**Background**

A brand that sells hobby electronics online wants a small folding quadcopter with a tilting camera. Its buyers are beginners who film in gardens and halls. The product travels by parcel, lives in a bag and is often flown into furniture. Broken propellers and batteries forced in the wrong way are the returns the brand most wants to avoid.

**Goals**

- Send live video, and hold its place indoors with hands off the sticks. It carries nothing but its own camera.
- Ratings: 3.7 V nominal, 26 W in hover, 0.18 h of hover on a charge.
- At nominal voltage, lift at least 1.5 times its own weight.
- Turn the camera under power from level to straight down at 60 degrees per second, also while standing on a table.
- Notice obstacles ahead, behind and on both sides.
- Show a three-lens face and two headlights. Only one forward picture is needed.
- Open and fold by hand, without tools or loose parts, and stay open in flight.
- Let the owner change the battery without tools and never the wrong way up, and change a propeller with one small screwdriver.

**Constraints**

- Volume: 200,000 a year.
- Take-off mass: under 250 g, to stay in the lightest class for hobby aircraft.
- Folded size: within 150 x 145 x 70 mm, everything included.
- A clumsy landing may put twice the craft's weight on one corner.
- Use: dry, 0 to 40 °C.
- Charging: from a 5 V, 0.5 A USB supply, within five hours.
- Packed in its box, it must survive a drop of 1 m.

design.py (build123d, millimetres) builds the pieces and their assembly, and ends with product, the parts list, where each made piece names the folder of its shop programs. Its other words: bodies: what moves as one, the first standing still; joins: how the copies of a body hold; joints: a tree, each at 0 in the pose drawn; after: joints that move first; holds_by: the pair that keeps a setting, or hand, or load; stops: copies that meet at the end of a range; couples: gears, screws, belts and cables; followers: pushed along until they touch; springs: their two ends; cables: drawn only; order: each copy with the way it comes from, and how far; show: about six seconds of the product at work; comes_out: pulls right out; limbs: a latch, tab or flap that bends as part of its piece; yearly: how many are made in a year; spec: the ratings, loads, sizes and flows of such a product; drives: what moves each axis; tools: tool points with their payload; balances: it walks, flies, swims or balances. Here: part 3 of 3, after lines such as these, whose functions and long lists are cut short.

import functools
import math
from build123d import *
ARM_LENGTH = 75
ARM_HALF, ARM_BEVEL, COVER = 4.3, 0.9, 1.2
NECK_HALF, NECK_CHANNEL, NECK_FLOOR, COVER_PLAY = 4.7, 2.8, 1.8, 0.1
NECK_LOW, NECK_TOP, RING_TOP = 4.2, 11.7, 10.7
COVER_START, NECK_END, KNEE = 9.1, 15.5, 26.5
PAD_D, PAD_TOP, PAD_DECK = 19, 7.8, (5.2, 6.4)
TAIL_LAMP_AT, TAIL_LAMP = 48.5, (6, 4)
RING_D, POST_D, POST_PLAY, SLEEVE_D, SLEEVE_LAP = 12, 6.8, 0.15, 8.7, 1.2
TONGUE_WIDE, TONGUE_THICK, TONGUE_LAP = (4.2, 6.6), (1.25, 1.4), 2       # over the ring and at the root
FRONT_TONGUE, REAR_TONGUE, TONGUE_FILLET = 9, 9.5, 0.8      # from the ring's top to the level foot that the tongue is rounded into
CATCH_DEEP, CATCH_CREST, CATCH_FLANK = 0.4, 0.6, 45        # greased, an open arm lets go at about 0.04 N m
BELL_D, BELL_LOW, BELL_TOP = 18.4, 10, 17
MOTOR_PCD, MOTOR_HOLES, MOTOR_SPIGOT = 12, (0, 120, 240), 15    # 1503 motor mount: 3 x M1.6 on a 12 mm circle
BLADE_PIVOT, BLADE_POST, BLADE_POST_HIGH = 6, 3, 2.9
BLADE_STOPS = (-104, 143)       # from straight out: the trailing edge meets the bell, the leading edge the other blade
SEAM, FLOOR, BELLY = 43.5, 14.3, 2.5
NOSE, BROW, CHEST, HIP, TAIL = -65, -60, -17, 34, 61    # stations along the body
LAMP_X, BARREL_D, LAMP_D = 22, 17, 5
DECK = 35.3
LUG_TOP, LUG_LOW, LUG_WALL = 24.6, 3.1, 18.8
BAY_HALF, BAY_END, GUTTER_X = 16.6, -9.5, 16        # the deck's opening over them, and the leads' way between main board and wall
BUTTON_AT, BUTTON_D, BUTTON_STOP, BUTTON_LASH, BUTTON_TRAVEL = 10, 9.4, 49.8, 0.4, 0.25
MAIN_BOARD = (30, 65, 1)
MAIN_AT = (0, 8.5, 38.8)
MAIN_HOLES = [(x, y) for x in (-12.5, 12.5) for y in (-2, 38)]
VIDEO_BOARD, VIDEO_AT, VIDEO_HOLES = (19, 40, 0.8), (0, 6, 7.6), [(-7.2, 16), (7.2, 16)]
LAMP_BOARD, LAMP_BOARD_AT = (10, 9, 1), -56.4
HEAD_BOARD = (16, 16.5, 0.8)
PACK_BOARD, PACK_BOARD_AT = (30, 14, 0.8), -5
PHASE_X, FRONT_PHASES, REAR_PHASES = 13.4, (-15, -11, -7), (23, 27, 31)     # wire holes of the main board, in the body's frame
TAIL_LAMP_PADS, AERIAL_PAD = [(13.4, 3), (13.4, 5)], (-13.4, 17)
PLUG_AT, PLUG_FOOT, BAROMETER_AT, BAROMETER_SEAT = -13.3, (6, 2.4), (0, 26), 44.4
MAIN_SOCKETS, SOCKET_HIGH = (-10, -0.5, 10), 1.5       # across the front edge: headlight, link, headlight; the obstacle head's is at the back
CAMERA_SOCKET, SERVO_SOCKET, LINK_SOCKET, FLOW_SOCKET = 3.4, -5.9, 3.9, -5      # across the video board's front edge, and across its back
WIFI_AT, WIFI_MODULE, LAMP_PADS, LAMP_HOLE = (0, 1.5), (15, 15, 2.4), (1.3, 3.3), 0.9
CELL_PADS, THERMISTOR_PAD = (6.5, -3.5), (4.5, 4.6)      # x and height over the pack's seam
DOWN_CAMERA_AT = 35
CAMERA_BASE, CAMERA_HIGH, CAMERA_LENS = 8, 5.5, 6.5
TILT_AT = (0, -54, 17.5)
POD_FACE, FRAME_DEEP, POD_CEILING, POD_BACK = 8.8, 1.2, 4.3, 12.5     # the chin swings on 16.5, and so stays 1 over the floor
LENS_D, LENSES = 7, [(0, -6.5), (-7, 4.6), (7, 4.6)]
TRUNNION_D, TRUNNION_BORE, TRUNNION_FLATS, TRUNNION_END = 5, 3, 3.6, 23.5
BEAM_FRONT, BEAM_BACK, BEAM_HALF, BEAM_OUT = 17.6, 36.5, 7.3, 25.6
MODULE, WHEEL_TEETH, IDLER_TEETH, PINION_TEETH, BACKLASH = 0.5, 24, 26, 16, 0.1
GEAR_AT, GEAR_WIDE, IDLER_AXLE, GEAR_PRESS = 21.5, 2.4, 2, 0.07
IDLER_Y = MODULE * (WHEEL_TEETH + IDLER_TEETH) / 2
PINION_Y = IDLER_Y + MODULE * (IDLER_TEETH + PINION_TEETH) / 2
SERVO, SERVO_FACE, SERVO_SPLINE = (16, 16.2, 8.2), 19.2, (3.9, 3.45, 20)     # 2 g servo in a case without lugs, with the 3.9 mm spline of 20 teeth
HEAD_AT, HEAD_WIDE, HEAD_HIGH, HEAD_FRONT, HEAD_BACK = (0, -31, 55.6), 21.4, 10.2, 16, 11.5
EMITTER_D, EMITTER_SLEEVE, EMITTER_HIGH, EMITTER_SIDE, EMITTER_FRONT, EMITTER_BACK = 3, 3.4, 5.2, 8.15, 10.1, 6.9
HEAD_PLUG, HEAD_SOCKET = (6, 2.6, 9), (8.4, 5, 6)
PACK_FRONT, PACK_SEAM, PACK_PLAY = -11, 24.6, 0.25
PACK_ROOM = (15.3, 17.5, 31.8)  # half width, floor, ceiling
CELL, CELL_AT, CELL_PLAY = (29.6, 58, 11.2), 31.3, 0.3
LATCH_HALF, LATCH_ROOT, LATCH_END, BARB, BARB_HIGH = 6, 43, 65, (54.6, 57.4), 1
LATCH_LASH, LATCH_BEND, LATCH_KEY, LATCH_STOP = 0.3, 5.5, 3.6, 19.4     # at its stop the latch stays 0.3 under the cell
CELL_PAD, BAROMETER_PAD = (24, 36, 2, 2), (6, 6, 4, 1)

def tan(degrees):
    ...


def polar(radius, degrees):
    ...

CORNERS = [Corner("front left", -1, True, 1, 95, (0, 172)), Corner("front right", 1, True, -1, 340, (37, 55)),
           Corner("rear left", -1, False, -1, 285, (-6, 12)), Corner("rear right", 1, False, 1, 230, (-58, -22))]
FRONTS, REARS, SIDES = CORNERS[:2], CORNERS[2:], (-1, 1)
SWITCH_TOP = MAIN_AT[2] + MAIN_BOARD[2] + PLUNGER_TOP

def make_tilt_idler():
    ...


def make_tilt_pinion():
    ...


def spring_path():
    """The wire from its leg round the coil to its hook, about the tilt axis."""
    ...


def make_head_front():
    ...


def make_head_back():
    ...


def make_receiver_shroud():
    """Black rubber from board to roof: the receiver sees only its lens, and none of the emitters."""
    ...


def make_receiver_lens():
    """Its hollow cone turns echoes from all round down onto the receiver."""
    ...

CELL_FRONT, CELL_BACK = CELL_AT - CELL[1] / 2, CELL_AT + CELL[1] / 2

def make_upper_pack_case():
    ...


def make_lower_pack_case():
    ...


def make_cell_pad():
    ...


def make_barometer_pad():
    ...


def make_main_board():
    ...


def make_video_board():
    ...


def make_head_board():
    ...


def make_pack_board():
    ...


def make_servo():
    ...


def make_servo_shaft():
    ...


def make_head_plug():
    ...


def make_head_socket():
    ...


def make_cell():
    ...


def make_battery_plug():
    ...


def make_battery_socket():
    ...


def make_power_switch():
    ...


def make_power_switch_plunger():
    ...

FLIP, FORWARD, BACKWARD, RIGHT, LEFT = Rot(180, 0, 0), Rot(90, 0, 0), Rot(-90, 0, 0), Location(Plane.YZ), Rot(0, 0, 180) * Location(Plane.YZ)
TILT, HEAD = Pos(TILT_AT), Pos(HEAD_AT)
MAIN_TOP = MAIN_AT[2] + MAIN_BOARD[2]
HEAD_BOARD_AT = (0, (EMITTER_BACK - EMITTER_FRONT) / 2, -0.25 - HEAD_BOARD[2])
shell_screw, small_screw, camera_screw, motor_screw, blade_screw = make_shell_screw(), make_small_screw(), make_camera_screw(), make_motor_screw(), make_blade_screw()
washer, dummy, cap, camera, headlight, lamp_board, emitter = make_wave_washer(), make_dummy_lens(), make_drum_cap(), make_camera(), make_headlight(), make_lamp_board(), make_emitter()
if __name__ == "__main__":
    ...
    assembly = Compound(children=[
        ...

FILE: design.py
        TILT * Pos(GEAR_AT, IDLER_Y, 0) * RIGHT * make_tilt_idler(),  # Tilt idler-1
        TILT * Pos(GEAR_AT, PINION_Y, 0) * RIGHT * make_tilt_pinion(),  # Tilt pinion-1
        TILT * Pos(SERVO_FACE, PINION_Y, 0) * RIGHT * make_servo(),  # Servo-1
        TILT * Pos(SERVO_FACE, PINION_Y, 0) * RIGHT * make_servo_shaft(),  # Servo shaft-1
        HEAD * make_head_front(),  # Head front-1
        HEAD * make_head_back(),  # Head back-1
        HEAD * Pos(0, 0, HEAD_HIGH / 2) * make_receiver_lens(),  # Receiver lens-1
        HEAD * Pos(HEAD_BOARD_AT) * make_head_board(),  # Head board-1
        HEAD * Pos(0, 0, HEAD_BOARD_AT[2] + HEAD_BOARD[2]) * make_receiver_shroud(),  # Receiver shroud-1
        *[HEAD * way * Pos(0, 0, out) * emitter for way, out in ((FORWARD, EMITTER_FRONT), (BACKWARD, EMITTER_BACK), (LEFT, EMITTER_SIDE), (RIGHT, EMITTER_SIDE))],  # Emitter
        HEAD * Pos(0, 0, HEAD_BOARD_AT[2]) * make_head_plug(),  # Head plug-1
        HEAD * Pos(0, 0, -HEAD_HIGH / 2) * make_head_socket(),  # Head socket-1
        *[Pos(side * LAMP_X, LAMP_BOARD_AT + LAMP_BOARD[2], SEAM) * FORWARD * lamp_board for side in SIDES],  # Lamp board
        *[Pos(side * LAMP_X, LAMP_BOARD_AT, SEAM) * FORWARD * headlight for side in SIDES],  # Headlight
        Pos(MAIN_AT) * make_main_board(),  # Main board-1
        *[Pos(x, y, MAIN_TOP) * small_screw for x, y in MAIN_HOLES],  # Small screw
        Pos(*BAROMETER_AT, BAROMETER_SEAT - BAROMETER_PAD[2]) * make_barometer_pad(),  # Barometer pad-1
        Pos(0, BUTTON_AT, MAIN_TOP) * make_power_switch(),  # Power switch-1
        Pos(0, BUTTON_AT, MAIN_TOP) * make_power_switch_plunger(),  # Power switch plunger-1
        Location() * make_battery_plug(),  # Battery plug-1
        Pos(VIDEO_AT) * make_video_board(),  # Video board-1
        *[Pos(x, y, VIDEO_AT[2] + VIDEO_BOARD[2]) * small_screw for x, y in VIDEO_HOLES],  # Small screw
        Location() * make_lower_pack_case(),  # Lower pack case-1
        Location() * make_upper_pack_case(),  # Upper pack case-1
        Pos(0, CELL_AT - 9, PACK_ROOM[1]) * make_cell_pad(),  # Cell pad-1
        Pos(0, CELL_AT, PACK_ROOM[1] + CELL_PAD[2]) * make_cell(),  # Cell-1
        Pos(0, PACK_BOARD_AT, PACK_SEAM) * BACKWARD * make_pack_board(),  # Pack board-1
        Location() * make_battery_socket(),  # Battery socket-1
    ])

# ================================================================ Product
BLUE, BLACK = "#5d6f86 plastic", "#1f2022 plastic"
MOTOR = "brushless outrunner motor 1503, 4800 rpm/V, 0.1 ohm, 3.7 V 16 W"
TILT_SERVO = "micro servo 2 g with potentiometer, 180 deg, 5 V, 0.02 N m"
TACT_SWITCH = "tactile switch 4.5 x 4.5 x 7, 2.5 N"
TILT_RATIO = WHEEL_TEETH / PINION_TEETH


def copies(name, *numbers):
    return [f"{name}-{n}" for n in numbers]


def share(name, k, each):
    """The copies that belong to corner k, when every corner has that many."""
    return copies(name, *range(k * each + 1, (k + 1) * each + 1))


def made(name, material, finish, **more):
    return name, {"folder": name.lower().replace(" ", "_"), "material": material, "finish": finish, **more}


def bought(name, what, material, finish, grams, **more):
    return name, {"bought": what, "material": material, "finish": finish, "grams": grams, **more}


def tapped(d, pitch, spots, z0, z1):
    return [{"male": False, "d": d, "pitch": pitch, "from": [x, y, z0], "to": [x, y, z1]} for x, y in spots]


def tilted(x, y, z):
    return [TILT_AT[0] + x, TILT_AT[1] + y, TILT_AT[2] + z]


for k, c in enumerate(CORNERS):
    c.arm, c.base, c.rotor_copy = f"Arm-{k + 1}", f"Motor base-{k + 1}", f"Motor bell-{k + 1}"
    c.cover = f"Front arm cover-{k + 1}" if c.front else f"Rear arm cover-{k - 1}"
    c.blade_copies = share("Blade A" if c.spin > 0 else "Blade B", k // 2, 2)
    c.motor_still = [c.base, f"Motor stator-{k + 1}", f"Motor winding-{k + 1}", *share("Motor bearing", k, 2)]
    c.motor_turning = [c.rotor_copy, f"Motor magnets-{k + 1}", f"Motor clip-{k + 1}"]
    c.lamp = [] if c.front else [f"Tail lamp-{k - 1}"]
    c.keeper, c.housing = ("Upper shell-1", "Lower shell-1") if c.front else ("Lower shell-1", "Belly cover-1")
    c.tongue_root, c.washer = c.tongue_foot - TONGUE_FILLET, f"Wave washer-{k + 1}"


def stowed(c, splay=(30, 16)):
    """Rotor and blade angles that lay both blades back along the arm, clear of the body."""
    along = c.heading + 180 + c.hand * sum(splay) / 2
    turn = (along + 90 - c.rotor + 90) % 180 - 90
    angles = {f"{c.name} rotor": turn}
    for n, swing in enumerate(c.swings):
        way = math.copysign(1, (along - c.rotor - turn - 180 * n + 180) % 360 - 180)
        angles[f"{c.name} blade {n + 1}"] = way * (90 - (splay[0] - splay[1]) / 2) - swing
    return angles


def tongue(c):
    """The detent's tongue as a limb of the shell that it hangs from."""
    crest, half = RING_D / 2 - CATCH_DEEP, TONGUE_WIDE[1] / 2 + 0.15
    spots = [c.detent.from_local_coords((r, t, 0)) for r in (crest - 0.2, crest + TONGUE_THICK[1] + 0.1) for t in (-half, half)]
    low, high = ([pick(p.X for p in spots), pick(p.Y for p in spots)] for pick in (min, max))
    root = c.detent.from_local_coords((crest + TONGUE_THICK[0] / 2, 0, c.tongue_root))
    return {"name": f"{c.name} detent", "of": c.keeper, "box": [[*low, c.z + RING_TOP - TONGUE_LAP - 0.2], [*high, c.tongue_root]], "at": list(root), "axis": list(-c.detent.y_dir), "range": [0, 5]}


def arm_steps(k, c):
    return [{"put": [c.arm]}, {"put": c.motor_still + c.motor_turning, "from": [0, 0, 1], "travel": 15}, {"put": share("Motor screw", k, 3)[:1], "from": [0, 0, -1], "travel": 15},
            {"group": f"{c.name} cover", "steps": [{"put": [c.cover]}, {"put": [f"Foot-{k + 1}"], "from": [0, 0, -1], "travel": 8}, *({"put": [lamp], "from": [0, 0, 1], "travel": 8} for lamp in c.lamp)]},
            {"put": [f"@{c.name} cover"], "from": [0, 0, -1], "travel": 15}, {"put": share("Small screw", k, 3) + share("Motor screw", k, 3)[1:], "from": [0, 0, -1], "travel": 15}]


def step(names, way=None, travel=20):
    return {"put": [names] if isinstance(names, str) else names, **({"from": way, "travel": travel} if way else {})}


UP, DOWN, AHEAD, BEHIND, TO_RIGHT, TO_LEFT = [0, 0, 1], [0, 0, -1], [0, -1, 0], [0, 1, 0], [1, 0, 0], [-1, 0, 0]
PACK = ["Lower pack case-1", "Upper pack case-1", "Cell pad-1", "Cell-1", "Pack board-1", "Battery socket-1"]
WINDOWS = ["Lens window-1", *copies("Dummy lens", 1, 2)]
POD = ["Pod front-1", "Pod back-1", "Face frame-1", *WINDOWS, "Camera-1", *copies("Camera screw", 5, 6), "Tilt wheel-1"]
SPREAD = {f"{c.name} blade {n + 1}": -swing for c in CORNERS for n, swing in enumerate(c.swings)}
STOWED = {joint: angle for c in CORNERS for joint, angle in stowed(c).items()}
spun = lambda turns, extra={}: {f"{c.name} rotor": c.spin * 360 * turns + extra.get(f"{c.name} rotor", 0) for c in CORNERS}


def lead(d, colour, *runs):
    """A cable through the corners of its runs, each (body, corners); every corner is rounded to a radius of 3.1 diameters."""
    corners = [(body, Vector(spot)) for body, spots in runs for spot in spots]
    ways = [(b - a).normalized() for (_, a), (_, b) in zip(corners, corners[1:])]
    through = [(*corners[0], ways[0])]
    for (body, spot), before, after in zip(corners[1:], ways, ways[1:]):
        back = 3.1 * d * tan(before.get_angle(after) / 2)
        through += [(body, spot - before * back, before), (body, spot + after * back, after)]
    through.append((*corners[-1], ways[-1]))
    kept = [entry for entry, last in zip(through, [None, *through]) if not last or (entry[1] - last[1]).dot(entry[2]) > 0.25]
    return {"d": d, "finish": f"{colour} rubber", "through": [[body, list(spot), list(way)] for body, spot, way in kept]}


LANES = (0, 1.05, 2.1, 2.9, 3.45)       # three motor leads and two lamp leads, side by side
NECK_LANES = [(3.2, 8, 10), (4.25, 8.5, 10), (3.2, 6.5, 20), (4.05, 7, 10), (4.6, 7, 0)]       # height in the channel, where each rises, and the angle at which it meets the sleeve
LOOP_RISES = (7.2, 8.25, 6.5, 7.4, 8)   # where each rises out of a rear arm


def arm_run(c, lane, start):
    """Along the arm's channel past the cover's bosses and up out of the neck. The slack for folding is a quarter turn round the post at the front, and a free arch in the housing at the rear."""
    way, (low, rises, meets), off = c.hand * (1 if lane < 2 else -1), NECK_LANES[lane], LANES[lane]
    t, neck, high, tight = way * 2.3, low + NECK_LOW, RING_TOP + off + (0.65 if c.front else 4.5), way * (NECK_CHANNEL - 0.72)
    if c.front:
        out, fixed = [(rises, tight, neck), *((*polar(r, c.hand * angle), high) for r, angle in ((5.2 if lane else 5.4, meets), (5.4, 60)))], polar(5.1, c.hand * 100)
    else:
        out, fixed = [(LOOP_RISES[lane], tight, z) for z in (neck, high)], polar(7.3 + 0.45 * off, c.hand * 60)
    inside = [*start(t, low), (KNEE + 1, t, low), (NECK_END - 0.5, tight, neck), *out]
    return (f"{c.name} arm", [c.on_arm(*spot) for spot in inside]), ("frame", [c.on_arm(*fixed, high)])


def body_run(c, lane, pad):
    """From a hinge into a hole of the main board from above: straight in at the front; at the rear down the ramp, through the belly, up ahead of the pack and back beside the board."""
    at = lambda x, y, z: (c.side * x, y, z)
    x, y, off = abs(c.hinge[0]), c.hinge[1], LANES[lane]
    if c.front:
        high = MAIN_TOP + 3.4 + off
        return "frame", [at(x - 4, y + 5.2, high - 1.8), at(pad[0] + 1, y + 7.5, high), at(*pad, high), at(*pad, MAIN_TOP)]
    arch, low, ramp, slant = c.z + RING_TOP + 4.5 + off, FLOOR - 1, y - 5.2 - off, LUG_WALL - FLOOR - 0.9
    along, bay, gutter, over = 6.8 + off, PACK_FRONT - 0.7 - off, DECK + 1 + off, MAIN_TOP + (3.6 if lane < 3 else lane - 1)
    return "frame", [at(arch + slant, ramp, arch), at(low + slant, ramp, low), at(along, ramp, low), at(along, bay, low), at(along, bay, 20.5), at(GUTTER_X, bay, 31), at(GUTTER_X, bay, gutter),
                     at(GUTTER_X, pad[1] - 10, gutter), at(GUTTER_X - 0.2, pad[1] - 4.5, over), at(*pad, over), at(*pad, MAIN_TOP)]


def phase_lead(c, k):
    across, holes = c.hand * (1.3, 0, -1.3)[k], FRONT_PHASES if c.front else REAR_PHASES[::-1]
    start = lambda t, low: [(ARM_LENGTH - 5, across, 10.3), (ARM_LENGTH - 5, across, low), (63.5, t, low)]
    return lead(1, ("red", "black", "white")[k], *arm_run(c, k, start), body_run(c, k, (PHASE_X, holes[k])))


def tail_lamp_lead(c, k):
    start = lambda t, low: [(TAIL_LAMP_AT + 2 * k - 1, -c.hand * k, COVER + 0.8), (TAIL_LAMP_AT + 2 * k - 1, -c.hand * k, low), (40, t, low)]
    return lead(0.5, ("red", "black")[k], *arm_run(c, 3 + k, start), body_run(c, 3 + k, TAIL_LAMP_PADS[1 - k]))


MAIN_EDGE, MAIN_BACK, MAIN_ROW = MAIN_AT[1] - MAIN_BOARD[1] / 2, MAIN_AT[1] + MAIN_BOARD[1] / 2, MAIN_TOP + SOCKET_HIGH
VIDEO_TOP = VIDEO_AT[2] + VIDEO_BOARD[2]
VIDEO_EDGE, VIDEO_BACK, VIDEO_ROW = VIDEO_AT[1] - VIDEO_BOARD[1] / 2, VIDEO_AT[1] + VIDEO_BOARD[1] / 2, VIDEO_TOP + SOCKET_HIGH


def headlight_lead(side, pole):
    x, z, back, socket = side * LAMP_X + pole * LAMP_PADS[0], SEAM + LAMP_PADS[1], LAMP_BOARD_AT + LAMP_BOARD[2], MAIN_SOCKETS[1 + side] + pole * 0.5
    return lead(0.6, "red" if pole > 0 else "black", ("frame", [(x, back, z), (x, back + 2.5, z), (socket + side * 5, -45, SEAM), (socket, -33, MAIN_ROW), (socket, MAIN_EDGE, MAIN_ROW)]))


def to_video_board(socket):
    """Out of the cradle's slot and through the window in the chest."""
    return [(socket, VIDEO_EDGE - 2.5, VIDEO_ROW), (socket, VIDEO_EDGE, VIDEO_ROW)]


def servo_lead(k):
    """Ground, 5 V and pulse, in the order of the socket's pins; with a loop of 30 mm in the cradle's beam."""
    x, y = SERVO_SOCKET + k - 1, BEAM_BACK - 3.6 - 0.7 * k
    return lead(0.6, ("brown", "red", "orange")[k], ("frame", [tilted(SERVO_FACE - SERVO[0], y, 1), tilted(-18, y, 1), tilted(-18, y, -4), tilted(x, y, -4), *to_video_board(x)]))


def camera_lead():
    """Through the hollow trunnion and the left cheek, with a loop of 40 mm in the cradle's beam."""
    back, cheek = 1.05 + CAMERA_HIGH - POD_CEILING, -TRUNNION_END - 1.2
    in_pod = [(0, back, LENSES[0][1]), (0, back + 4, LENSES[0][1]), (-2, back + 4, 1), (-11, -0.4, 0), (-15, -0.4, 0.01)]
    in_cradle = [(cheek, -0.4, 0), (cheek + 1.5, 21.5, 0), (-2, 21.5, 3.5), (-2, 29, 3.5), (-17, 29, 3.5), (-17, 27, -3.8), (0, 27, -3.8)]
    return lead(1.1, "black", ("pod", [tilted(*spot) for spot in in_pod]), ("frame", [*(tilted(*spot) for spot in in_cradle), *to_video_board(CAMERA_SOCKET)]))


def link_lead():
    """From the video board's back, up ahead of the pack, and round the main board's front edge."""
    x, under = 7, MAIN_AT[2] - 1.8
    return lead(1.4, "grey", ("frame", [(LINK_SOCKET, VIDEO_BACK, VIDEO_ROW), (LINK_SOCKET, VIDEO_BACK + 7, VIDEO_ROW), (13.5, VIDEO_BACK + 7, VIDEO_ROW), (13.5, 14, VIDEO_ROW + 0.5), (4.8, 2, FLOOR - 2.2),
                                        (x - 0.6, -14.6, FLOOR - 2.2), (x, -14.6, 22), (x, -12.6, 29), (x, -12.6, under), (x + 2, MAIN_EDGE - 12, under),
                                        (MAIN_SOCKETS[1], MAIN_EDGE - 12, MAIN_ROW), (MAIN_SOCKETS[1], MAIN_EDGE, MAIN_ROW)]))


def head_lead():
    """125 mm long, so that it is plugged in at the main board's back edge with the roof held 60 mm above."""
    (_, y, z), x, high = HEAD_AT, -8, SEAM + 0.8
    return lead(0.8, "white", ("frame", [(-2.5, y, z - HEAD_HIGH / 2 - HEAD_SOCKET[2]), (-2.5, y, MAIN_ROW + 0.4), (-2.5, y - 13, MAIN_ROW + 0.4), (x, y - 13, high), (x, MAIN_BACK - 3, high),
                                         (x + 1, MAIN_BACK + 8, MAIN_ROW), (0, MAIN_BACK + 8, MAIN_ROW), (0, MAIN_BACK, MAIN_ROW)]))


def rolled_in(names, pitch_point, angle):
    """A gear goes down into its half bearings by rolling on the gear behind it."""
    return {"put": [names], "turn": {"at": tilted(0, pitch_point, 0), "axis": TO_RIGHT, "angle": -angle}, "path": [[0, -1.05, 0.5], [0, 0, 30]]}


product = {
    "name": "Folding camera quadcopter",
    "yearly": 200000,
    "pieces": dict([
        *(made(name, "ABS", BLUE) for name in ("Lower shell", "Upper shell", "Belly cover", "Power button", "Arm", "Front arm cover", "Rear arm cover", "Lower cradle", "Upper cradle", "Drum cap",
                                               "Pod front", "Pod back", "Head front", "Head back", "Lower pack case", "Upper pack case")),
        made("Face frame", "ABS", "#c9ccd1 paint"), made("Blade A", "PA6", BLACK), made("Blade B", "PA6", BLACK),
        made("Lens window", "acrylic", "clear"), made("Dummy lens", "acrylic", "#15100f plastic"), made("Receiver lens", "acrylic", "clear"),
        made("Tilt wheel", "acetal (POM)", "white plastic"), made("Tilt idler", "PA6", "#d8d2bd plastic"), made("Tilt pinion", "acetal (POM)", "white plastic"),
        made("Cell pad", "foam", "black foam"), made("Barometer pad", "foam", "black foam"), made("Receiver shroud", "rubber EPDM", "black rubber"), made("Tilt spring", "spring steel", "steel", flexible=True),
        *(made(name, "FR4", "green plastic") for name in ("Main board", "Video board", "Pack board")), made("Head board", "FR4", "black plastic"), made("Lamp board", "FR4", "white plastic"),
        bought("Motor base", MOTOR, "aluminium", "aluminium", 1.3, threads=tapped(1.6, 0.35, [polar(MOTOR_PCD / 2, a) for a in MOTOR_HOLES], PAD_DECK[1], 9.4)),
        bought("Motor stator", MOTOR, "steel", "blackened steel", 1.6), bought("Motor winding", MOTOR, "copper", "copper", 1.2), bought("Motor bearing", MOTOR, "steel", "steel", 0.2),
        bought("Motor bell", MOTOR, "steel", "#d9d4c3 nickel", 2.4, threads=tapped(2, 0.4, [(side * BLADE_PIVOT, 0) for side in SIDES], BELL_TOP + BLADE_POST_HIGH, 15.8)),
        bought("Motor magnets", MOTOR, "steel", "nickel", 1.1), bought("Motor clip", MOTOR, "steel", "blackened steel", 0.03),
        ("Shell screw", {"bought": "TAPPING 1.7x6", "finish": "blackened steel"}), ("Small screw", {"bought": "TAPPING 1.4x4", "finish": "blackened steel"}),
        ("Camera screw", {"bought": "TAPPING 1.4x6", "finish": "zinc steel"}),
        # These two come with a locking patch on the thread, which a standard's name can't say
        ("Motor screw", {"bought": "ISO7045 M1.6x5", "finish": "blackened steel"}), ("Blade screw", {"bought": "ISO7045 M2x3", "finish": "blackened steel"}),
        bought("Wave washer", "multi-turn wave washer 7.1 x 8.6 x 0.17, six turns of 3.5 waves, flat shim ends, free height 3.3, 16 N/mm", "spring steel", "steel", 0.2, flexible=True),
        bought("Foot", "push-in rubber bumper 3 mm", "rubber", "black rubber", 0.03), bought("Tail lamp", "LED lamp with milky lens, 3 V 20 mA", "PC", "#e6e2d6 plastic", 0.1),
        bought("Headlight", "white LED lamp 5 mm, 3 V 20 mA", "epoxy", "clear", 0.3), bought("Emitter", "infrared LED 3 mm in a black sleeve, 940 nm, 1.3 V 50 mA", "epoxy", "#22252b plastic", 0.12),
        bought("Camera", "camera module 8 x 8, 1080p at 30 frames/s on one MIPI lane, 3.3 V 0.3 W", "plastic", "black plastic", 0.5),
        bought("Flow camera", "USB camera module 8 x 8, VGA at 60 frames/s, 3.3 V 0.2 W", "plastic", "black plastic", 0.5),
        bought("Servo", TILT_SERVO, "plastic", "black plastic", 1.9), bought("Servo shaft", TILT_SERVO, "acetal", "white plastic", 0.1),
        bought("Head plug", "keyed plug, 4 pins at 1.27 mm", "PA6", "black plastic", 0.2), bought("Head socket", "keyed panel socket, 4 pins at 1.27 mm", "PA6", "black plastic", 0.3),
        bought("Cell", "lithium polymer pouch cell 3.7 V 1800 mAh 15C, with protection circuit and thermistor", "lithium polymer", "aluminium", 34),
        bought("Battery plug", "blade battery connector, 2 poles, 20 A, board side", "PA6", "black plastic", 1.3), bought("Battery socket", "blade battery receptacle, 2 poles, 20 A", "PA6", "black plastic", 0.7),
        bought("Power switch", TACT_SWITCH, "PA6", "steel", 0.05), bought("Power switch plunger", TACT_SWITCH, "PA6", "black plastic", 0.01)]),
    "bodies": {
        "frame": ["Lower shell-1"],
        **{f"{c.name} arm": [c.arm, c.cover, f"Foot-{k + 1}", *c.lamp, *c.motor_still, *share("Small screw", k, 3), *share("Motor screw", k, 3)] for k, c in enumerate(CORNERS)},
        **{f"{c.name} rotor": [*c.motor_turning, *share("Blade screw", k, 2)] for k, c in enumerate(CORNERS)},
        **{f"{c.name} blade {n + 1}": [copy] for c in CORNERS for n, copy in enumerate(c.blade_copies)},
        "pod": POD, "idler": ["Tilt idler-1"], "pinion": ["Tilt pinion-1", "Servo shaft-1"], "pack": PACK, "button": ["Power button-1"], "plunger": ["Power switch plunger-1"]},
    "joins": [
        ["Face frame-1", "Pod front-1", "glue"], *([window, "Pod front-1", "glue"] for window in WINDOWS), ["Camera-1", "Pod front-1", "glue"], ["Flow camera-1", "Belly cover-1", "glue"],
        *([cap, "Lower cradle-1", "glue"] for cap in copies("Drum cap", 1, 2)),
        ["Tilt pinion-1", "Servo shaft-1", "press"],        # the spline carries the torque, and the cheek's wall keeps the pinion on
        ["Tilt wheel-1", "Pod front-1", "press"],           # on two flats
        *([f"Foot-{k + 1}", c.cover, "snap"] for k, c in enumerate(CORNERS)), *([c.lamp[0], c.cover, "glue"] for c in REARS),
        ["Head front-1", "Head back-1", "weld"], ["Lower pack case-1", "Upper pack case-1", "weld"],        # ultrasonic; the energy directors are drawn as moulded
        ["Receiver lens-1", "Head back-1", "glue"], *([emitter, "Head board-1", "solder"] for emitter in copies("Emitter", 1, 2, 3, 4)), ["Head plug-1", "Head board-1", "solder"],
        ["Head plug-1", "Head socket-1", "press"],          # plugged in by hand and held by the contacts' springs
        ["Head socket-1", "Upper shell-1", "glue"],
        *([f"Headlight-{n}", f"Lamp board-{n}", "solder"] for n in (1, 2)), ["Battery plug-1", "Main board-1", "solder"], ["Power switch-1", "Main board-1", "solder"], ["Battery socket-1", "Pack board-1", "solder"],
        ["Barometer pad-1", "Upper shell-1", "glue"],       # open-cell foam, adhesive on its top only: its bare face lies on the sensor
        ["Receiver shroud-1", "Head board-1", "glue"], ["Cell pad-1", "Lower pack case-1", "glue"], ["Cell-1", "Cell pad-1", "glue"]],
    "joints": [
        *({"name": f"{c.name} fold", "type": "hinge", "on": "frame", "moves": f"{c.name} arm", "at": [*c.hinge, c.sill + 3], "axis": [0, 0, c.hand], "range": [0, abs(c.fold)], "holds_by": [f"{c.name} detent", c.arm],
           "after": {**stowed(c), **({**stowed(rear), f"{rear.name} fold": abs(rear.fold)} if c.front else {})}} for c, rear in zip(CORNERS, REARS * 2)),
        *({"name": f"{c.name} rotor", "type": "hinge", "on": f"{c.name} arm", "moves": f"{c.name} rotor", "at": [*c.motor, c.z + 12], "axis": UP} for c in CORNERS),
        *({"name": f"{c.name} blade {n + 1}", "type": "hinge", "on": f"{c.name} rotor", "moves": f"{c.name} blade {n + 1}", "at": list((pivot * Pos(0, 0, 1.5)).position), "axis": UP, "holds_by": "load",
           "range": [stop - c.swings[n] for stop in sorted(c.spin * stop for stop in BLADE_STOPS)], "after": {f"{c.name} blade {2 - n}": -c.swings[1 - n]}}
          for c in CORNERS for n, pivot in enumerate(c.pivots)),
        # The servo's range; the pod's stops lie a few degrees past each end
        {"name": "camera tilt", "type": "hinge", "on": "frame", "moves": "pod", "at": list(TILT_AT), "axis": TO_RIGHT, "range": [0, 90]},
        {"name": "tilt idler", "type": "hinge", "on": "frame", "moves": "idler", "at": tilted(GEAR_AT, IDLER_Y, 0), "axis": TO_RIGHT},
        {"name": "tilt pinion", "type": "hinge", "on": "frame", "moves": "pinion", "at": tilted(SERVO_FACE, PINION_Y, 0), "axis": TO_RIGHT},
        {"name": "pack", "type": "slide", "on": "frame", "moves": "pack", "at": [0, CELL_AT, PACK_SEAM], "axis": BEHIND, "range": [0, TAIL - PACK_FRONT], "comes_out": True, "after": {"pack latch": LATCH_BEND},
         "holds_by": ["Lower pack case-1", "Lower shell-1"]},
        {"name": "power button", "type": "slide", "on": "frame", "moves": "button", "at": [0, BUTTON_AT, BUTTON_STOP], "axis": DOWN, "range": [-BUTTON_LASH, BUTTON_TRAVEL], "holds_by": "hand"},
        {"name": "power switch", "type": "slide", "on": "frame", "moves": "plunger", "at": [0, BUTTON_AT, SWITCH_TOP - 1], "axis": DOWN, "range": [0, BUTTON_TRAVEL],
         "holds_by": ["Power switch-1", "Power switch plunger-1"]}],
    "limbs": [*(tongue(c) for c in CORNERS),
              {"name": "pack latch", "of": "Lower pack case-1", "box": [[-LATCH_HALF - 0.3, LATCH_ROOT, FLOOR - 3], [LATCH_HALF + 0.3, LATCH_END + 0.3, PACK_ROOM[1] + 0.3]],
               "at": [0, LATCH_ROOT, PACK_ROOM[1] - 0.9], "axis": TO_RIGHT, "range": [0, LATCH_BEND]}],
    "followers": [*({"joint": f"{c.name} detent", "between": [f"{c.name} detent", c.arm], "toward": -1} for c in CORNERS),
                  {"joint": "power switch", "between": ["Power switch plunger-1", "Power button-1"], "toward": -1}],
    "stops": [*({"joint": f"{c.name} fold", "at": end, "between": [c.arm, c.housing]} for c in CORNERS for end in (0, abs(c.fold))),
              {"joint": "pack", "at": 0, "between": ["Lower pack case-1", "Lower shell-1"]},
              {"joint": "power button", "at": -BUTTON_LASH, "between": ["Power button-1", "Upper shell-1"]}, {"joint": "power switch", "at": BUTTON_TRAVEL, "between": ["Power switch plunger-1", "Power switch-1"]}],
    "couples": [{"follows": "tilt idler", "drive": "camera tilt", "ratio": -WHEEL_TEETH / IDLER_TEETH, "between": ["Tilt idler-1", "Tilt wheel-1"]},
                {"follows": "tilt pinion", "drive": "tilt idler", "ratio": -IDLER_TEETH / PINION_TEETH, "between": ["Tilt pinion-1", "Tilt idler-1"]}],
    "springs": [{"copy": "Tilt spring-1", "from": ["frame", tilted(*spring_path()[0] @ 0)], "to": ["pod", tilted(*spring_path()[-1] @ 1)]}],
    # A rotor lifts 46 g at 9,000 rpm and 82 g at 12,000: 1.7 times its share of the weight
    # At 12,000 rpm it takes 3.7 A: 2.5 V of back-EMF, 0.75 V in winding, leads and bridge, and 0.45 V in the pack make the cell's 3.7 V
    "drives": [*({"joint": f"{c.name} rotor", "by": [c.base, c.rotor_copy], "rated": 0.004, "peak": 0.008, "speed": 12000 * 6} for c in CORNERS),
               {"joint": "camera tilt", "by": ["Servo-1", "Servo shaft-1"], "rated": 0.01, "peak": 0.02 * TILT_RATIO * 0.9, "speed": 60}],
    "tools": [{"on": "Pod front-1", "at": tilted(0, -POD_FACE, LENSES[0][1]), "payload_kg": 0}],
    "balances": True,

    # Rails
    #   VBAT     protected cell, 3.7 V, 7 A in hover and 16 A at peak: two 18 AWG leads, 20 A fuse of the pack board, blade connector, inner planes of the main board
    #   +3V3     regulator U1 of the main board, 3.3 V 0.6 A: flight controller, gyro, barometer, radio and obstacle head, which all work down to 2.7 V;
    #            the power button, held for two seconds, lifts its enable pin and the flight controller holds it
    #   LAMPS    VBAT through a 0.5 A fuse of the main board: headlights
    #   +5V      VBAT from 2.5 to 4.2 V through a 2 A fuse, a switch and a step-up converter of the main board, 5 V 0.8 A on two cores of the link lead each way: tilt servo and VIDEO
    #   VIDEO    step-down converter U1 of the video board, 3.3 V 1 A: Wi-Fi video module and both cameras, 0.6 A in all
    #   VBUS     USB socket of the pack board, 5 V 0.5 A: charger and its lamp; the cell's thermistor, on a third lead, holds it off outside 0 to 45 C
    # Drives, lamps and sensors
    #   4 motors          a controller on VBAT and three half bridges each on the main board, 4 A at peak: three 26 AWG leads through arm and hinge;
    #                     back-EMF gives the rotor's angle, and without it the controller shuts a blocked rotor's bridges;
    #                     the flight controller cuts the throttle back toward hover when its built-in thermometer shows a hot board
    #   tilt servo        +5V and a pulse output of the video board: three leads; its potentiometer is inside
    #   front camera      MIPI input of the video module, which sends H.264 at 4 Mbit/s: 8-core lead through the hollow trunnion
    #   flow camera       USB port of the video module, which works out the drift all the time and tells the flight controller over the link: 4-core lead
    #   2 + 2 lamps       two low-side transistors of the main board: a pair of leads each
    #   obstacle head     +3V3, an output and an input of the flight controller: 4-core lead to the roof's socket; the head's own controller pulses its emitters
    #   stop              on the power button or the handset's command the throttle pulses end, and each controller shuts its bridges and sleeps; pulling the pack is the hard disconnect
    # A bead of glue holds each soldered bundle to its board, and the arms' leads are drawn in the open pose
    "cables": [
        *(phase_lead(c, k) for c in CORNERS for k in range(3)),
        *(tail_lamp_lead(c, k) for c in REARS for k in range(2)),
        *(headlight_lead(side, pole) for side in SIDES for pole in SIDES),
        head_lead(), camera_lead(), link_lead(), *(servo_lead(k) for k in range(3)),
        lead(0.8, "black", ("frame", [(-CAMERA_BASE / 2, DOWN_CAMERA_AT + 2, VIDEO_TOP + 0.3), (-11, DOWN_CAMERA_AT + 2, VIDEO_TOP + 0.3), (-11, VIDEO_BACK + 5, VIDEO_ROW), (FLOW_SOCKET, VIDEO_BACK + 5, VIDEO_ROW),
                                      (FLOW_SOCKET, VIDEO_BACK, VIDEO_ROW)])),
        lead(0.6, "grey", ("frame", [(*AERIAL_PAD, MAIN_TOP), (*AERIAL_PAD, SEAM + 1.8), (AERIAL_PAD[0] + 3, AERIAL_PAD[1] + 27, SEAM + 1.8)])),       # quarter-wave aerial of the radio; its end is free
        # Wi-Fi aerial, plugged into the module's own coaxial socket; its end is free
        lead(0.8, "grey", ("frame", [(-2, WIFI_AT[1] + 5.5, VIDEO_TOP + 2.8), (-2, 16, FLOOR - 2), (-2, TAIL - 10, FLOOR - 2), (7, TAIL - 9, FLOOR - 2)])),
        *(lead(2, colour, ("pack", [(side * CELL_PADS[0], CELL_FRONT, PACK_SEAM + CELL_PADS[1]), (side * CELL_PADS[0], PACK_BOARD_AT + PACK_BOARD[2], PACK_SEAM + CELL_PADS[1])]))
          for side, colour in zip(SIDES, ("red", "black"))),
        lead(0.8, "white", ("pack", [(THERMISTOR_PAD[0], y, PACK_SEAM + THERMISTOR_PAD[1]) for y in (CELL_FRONT, PACK_BOARD_AT + PACK_BOARD[2])]))],
    # Rings, posts and detents are greased. The belly's leads are drawn up ahead of the pack and laid over the sides; the arms' are soldered from above once the main board is screwed down.
    # The servo stands at its level pulse when the pod rolls in; it has travel to spare for a tooth either way, which the last test trims out.
    # The camera unit is plugged in through the chest as it is offered up, and its loops go back into the beam.
    "order": [
        step("Lower shell-1"),
        *({"group": f"{c.name} arm", "steps": arm_steps(k, c)} for k, c in enumerate(CORNERS)),
        {"group": "belly", "steps": [step("Belly cover-1"), step("Flow camera-1", UP), step("Video board-1", UP), step(copies("Small screw", 17, 18), UP), *(step(f"@{c.name} arm", UP) for c in REARS),
                                     step([c.washer for c in REARS], UP, 8)]},
        step("@belly", DOWN, 30), step(copies("Shell screw", 3, 4, 9, 10), DOWN),
        {"group": "main board", "steps": [step("Main board-1"), step(["Power switch-1", "Power switch plunger-1"], UP, 5), step("Battery plug-1", DOWN, 5)]},
        step("@main board", UP, 35), step(copies("Small screw", 13, 14, 15, 16), UP),
        *(step(f"@{c.name} arm", UP, 25) for c in FRONTS), step([c.washer for c in FRONTS], UP, 15),
        *(entry for n in (1, 2) for entry in ({"group": f"headlight {n}", "steps": [step(f"Lamp board-{n}"), step(f"Headlight-{n}", AHEAD, 5)]}, step(f"@headlight {n}", UP))),
        step("Power button-1", UP, 10), {"group": "roof", "steps": [step("Upper shell-1"), step("Head socket-1", DOWN), step("Barometer pad-1", DOWN)]}, step("@roof", UP, 25),
        step(copies("Shell screw", 1, 2, 5, 6, 7, 8), DOWN, 45),
        {"group": "camera unit", "steps": [
            {"group": "pod", "steps": [
                step("Pod front-1"), step("Face frame-1", AHEAD, 5), step(WINDOWS, BEHIND), step("Camera-1", BEHIND), step("Pod back-1", BEHIND),
                step(copies("Camera screw", 5, 6), BEHIND), step("Tilt wheel-1", TO_RIGHT, 6), step("Tilt spring-1", TO_LEFT, 6)]},
            {"group": "servo", "steps": [step(["Servo-1", "Servo shaft-1"]), step("Tilt pinion-1", TO_RIGHT, 6)]},
            step("Lower cradle-1"), step("@servo", UP), rolled_in("Tilt idler-1", PINION_Y - MODULE * PINION_TEETH / 2, 12), rolled_in("@pod", MODULE * WHEEL_TEETH / 2, 18),
            step("Upper cradle-1", UP, 30), step(copies("Camera screw", 1, 2, 3, 4), UP), step("Drum cap-1", TO_LEFT, 6), step("Drum cap-2", TO_RIGHT, 6)]},
        step("@camera unit", DOWN, 35), step(copies("Shell screw", 11, 12), DOWN, 30),
        {"group": "head", "steps": [
            {"group": "head board", "steps": [step("Head board-1"), step(copies("Emitter", 1, 2, 3, 4), UP, 5), step("Head plug-1", DOWN, 5), step("Receiver shroud-1", UP, 8)]},
            step("Head front-1"), step("@head board", BEHIND), step("Head back-1", BEHIND), step("Receiver lens-1", UP, 5)]}, step("@head", UP, 15),
        {"group": "pack", "steps": [step("Lower pack case-1"), step("Cell pad-1", UP), step("Cell-1", UP),
                                    {"group": "pack board", "steps": [step("Pack board-1"), step("Battery socket-1", AHEAD, 5)]}, step("@pack board", UP), step("Upper pack case-1", UP)]},
        step("@pack", BEHIND, 80),
        *(step(copy, UP, 12) for c in CORNERS for copy in c.blade_copies), step(copies("Blade screw", *range(1, 9)), UP, 10)],
    "show": [{"move": {**SPREAD, **spun(1)}, "seconds": 1}, {"light": True, "seconds": 0.2},
             {"move": {**spun(7), "camera tilt": 90}, "seconds": 1.5, "steady": True}, {"move": {**spun(13), "camera tilt": 0}, "seconds": 1.5, "steady": True},
             {"move": {**STOWED, **spun(14, STOWED)}, "seconds": 1}, {"move": {f"{c.name} fold": abs(c.fold) for c in REARS}, "seconds": 0.8},
             {"move": {f"{c.name} fold": abs(c.fold) for c in FRONTS}, "seconds": 0.8}],
    "spec": {"grams": 175,
             "volts": 3.7, "watts": 26, "run_hours": 0.18},
}
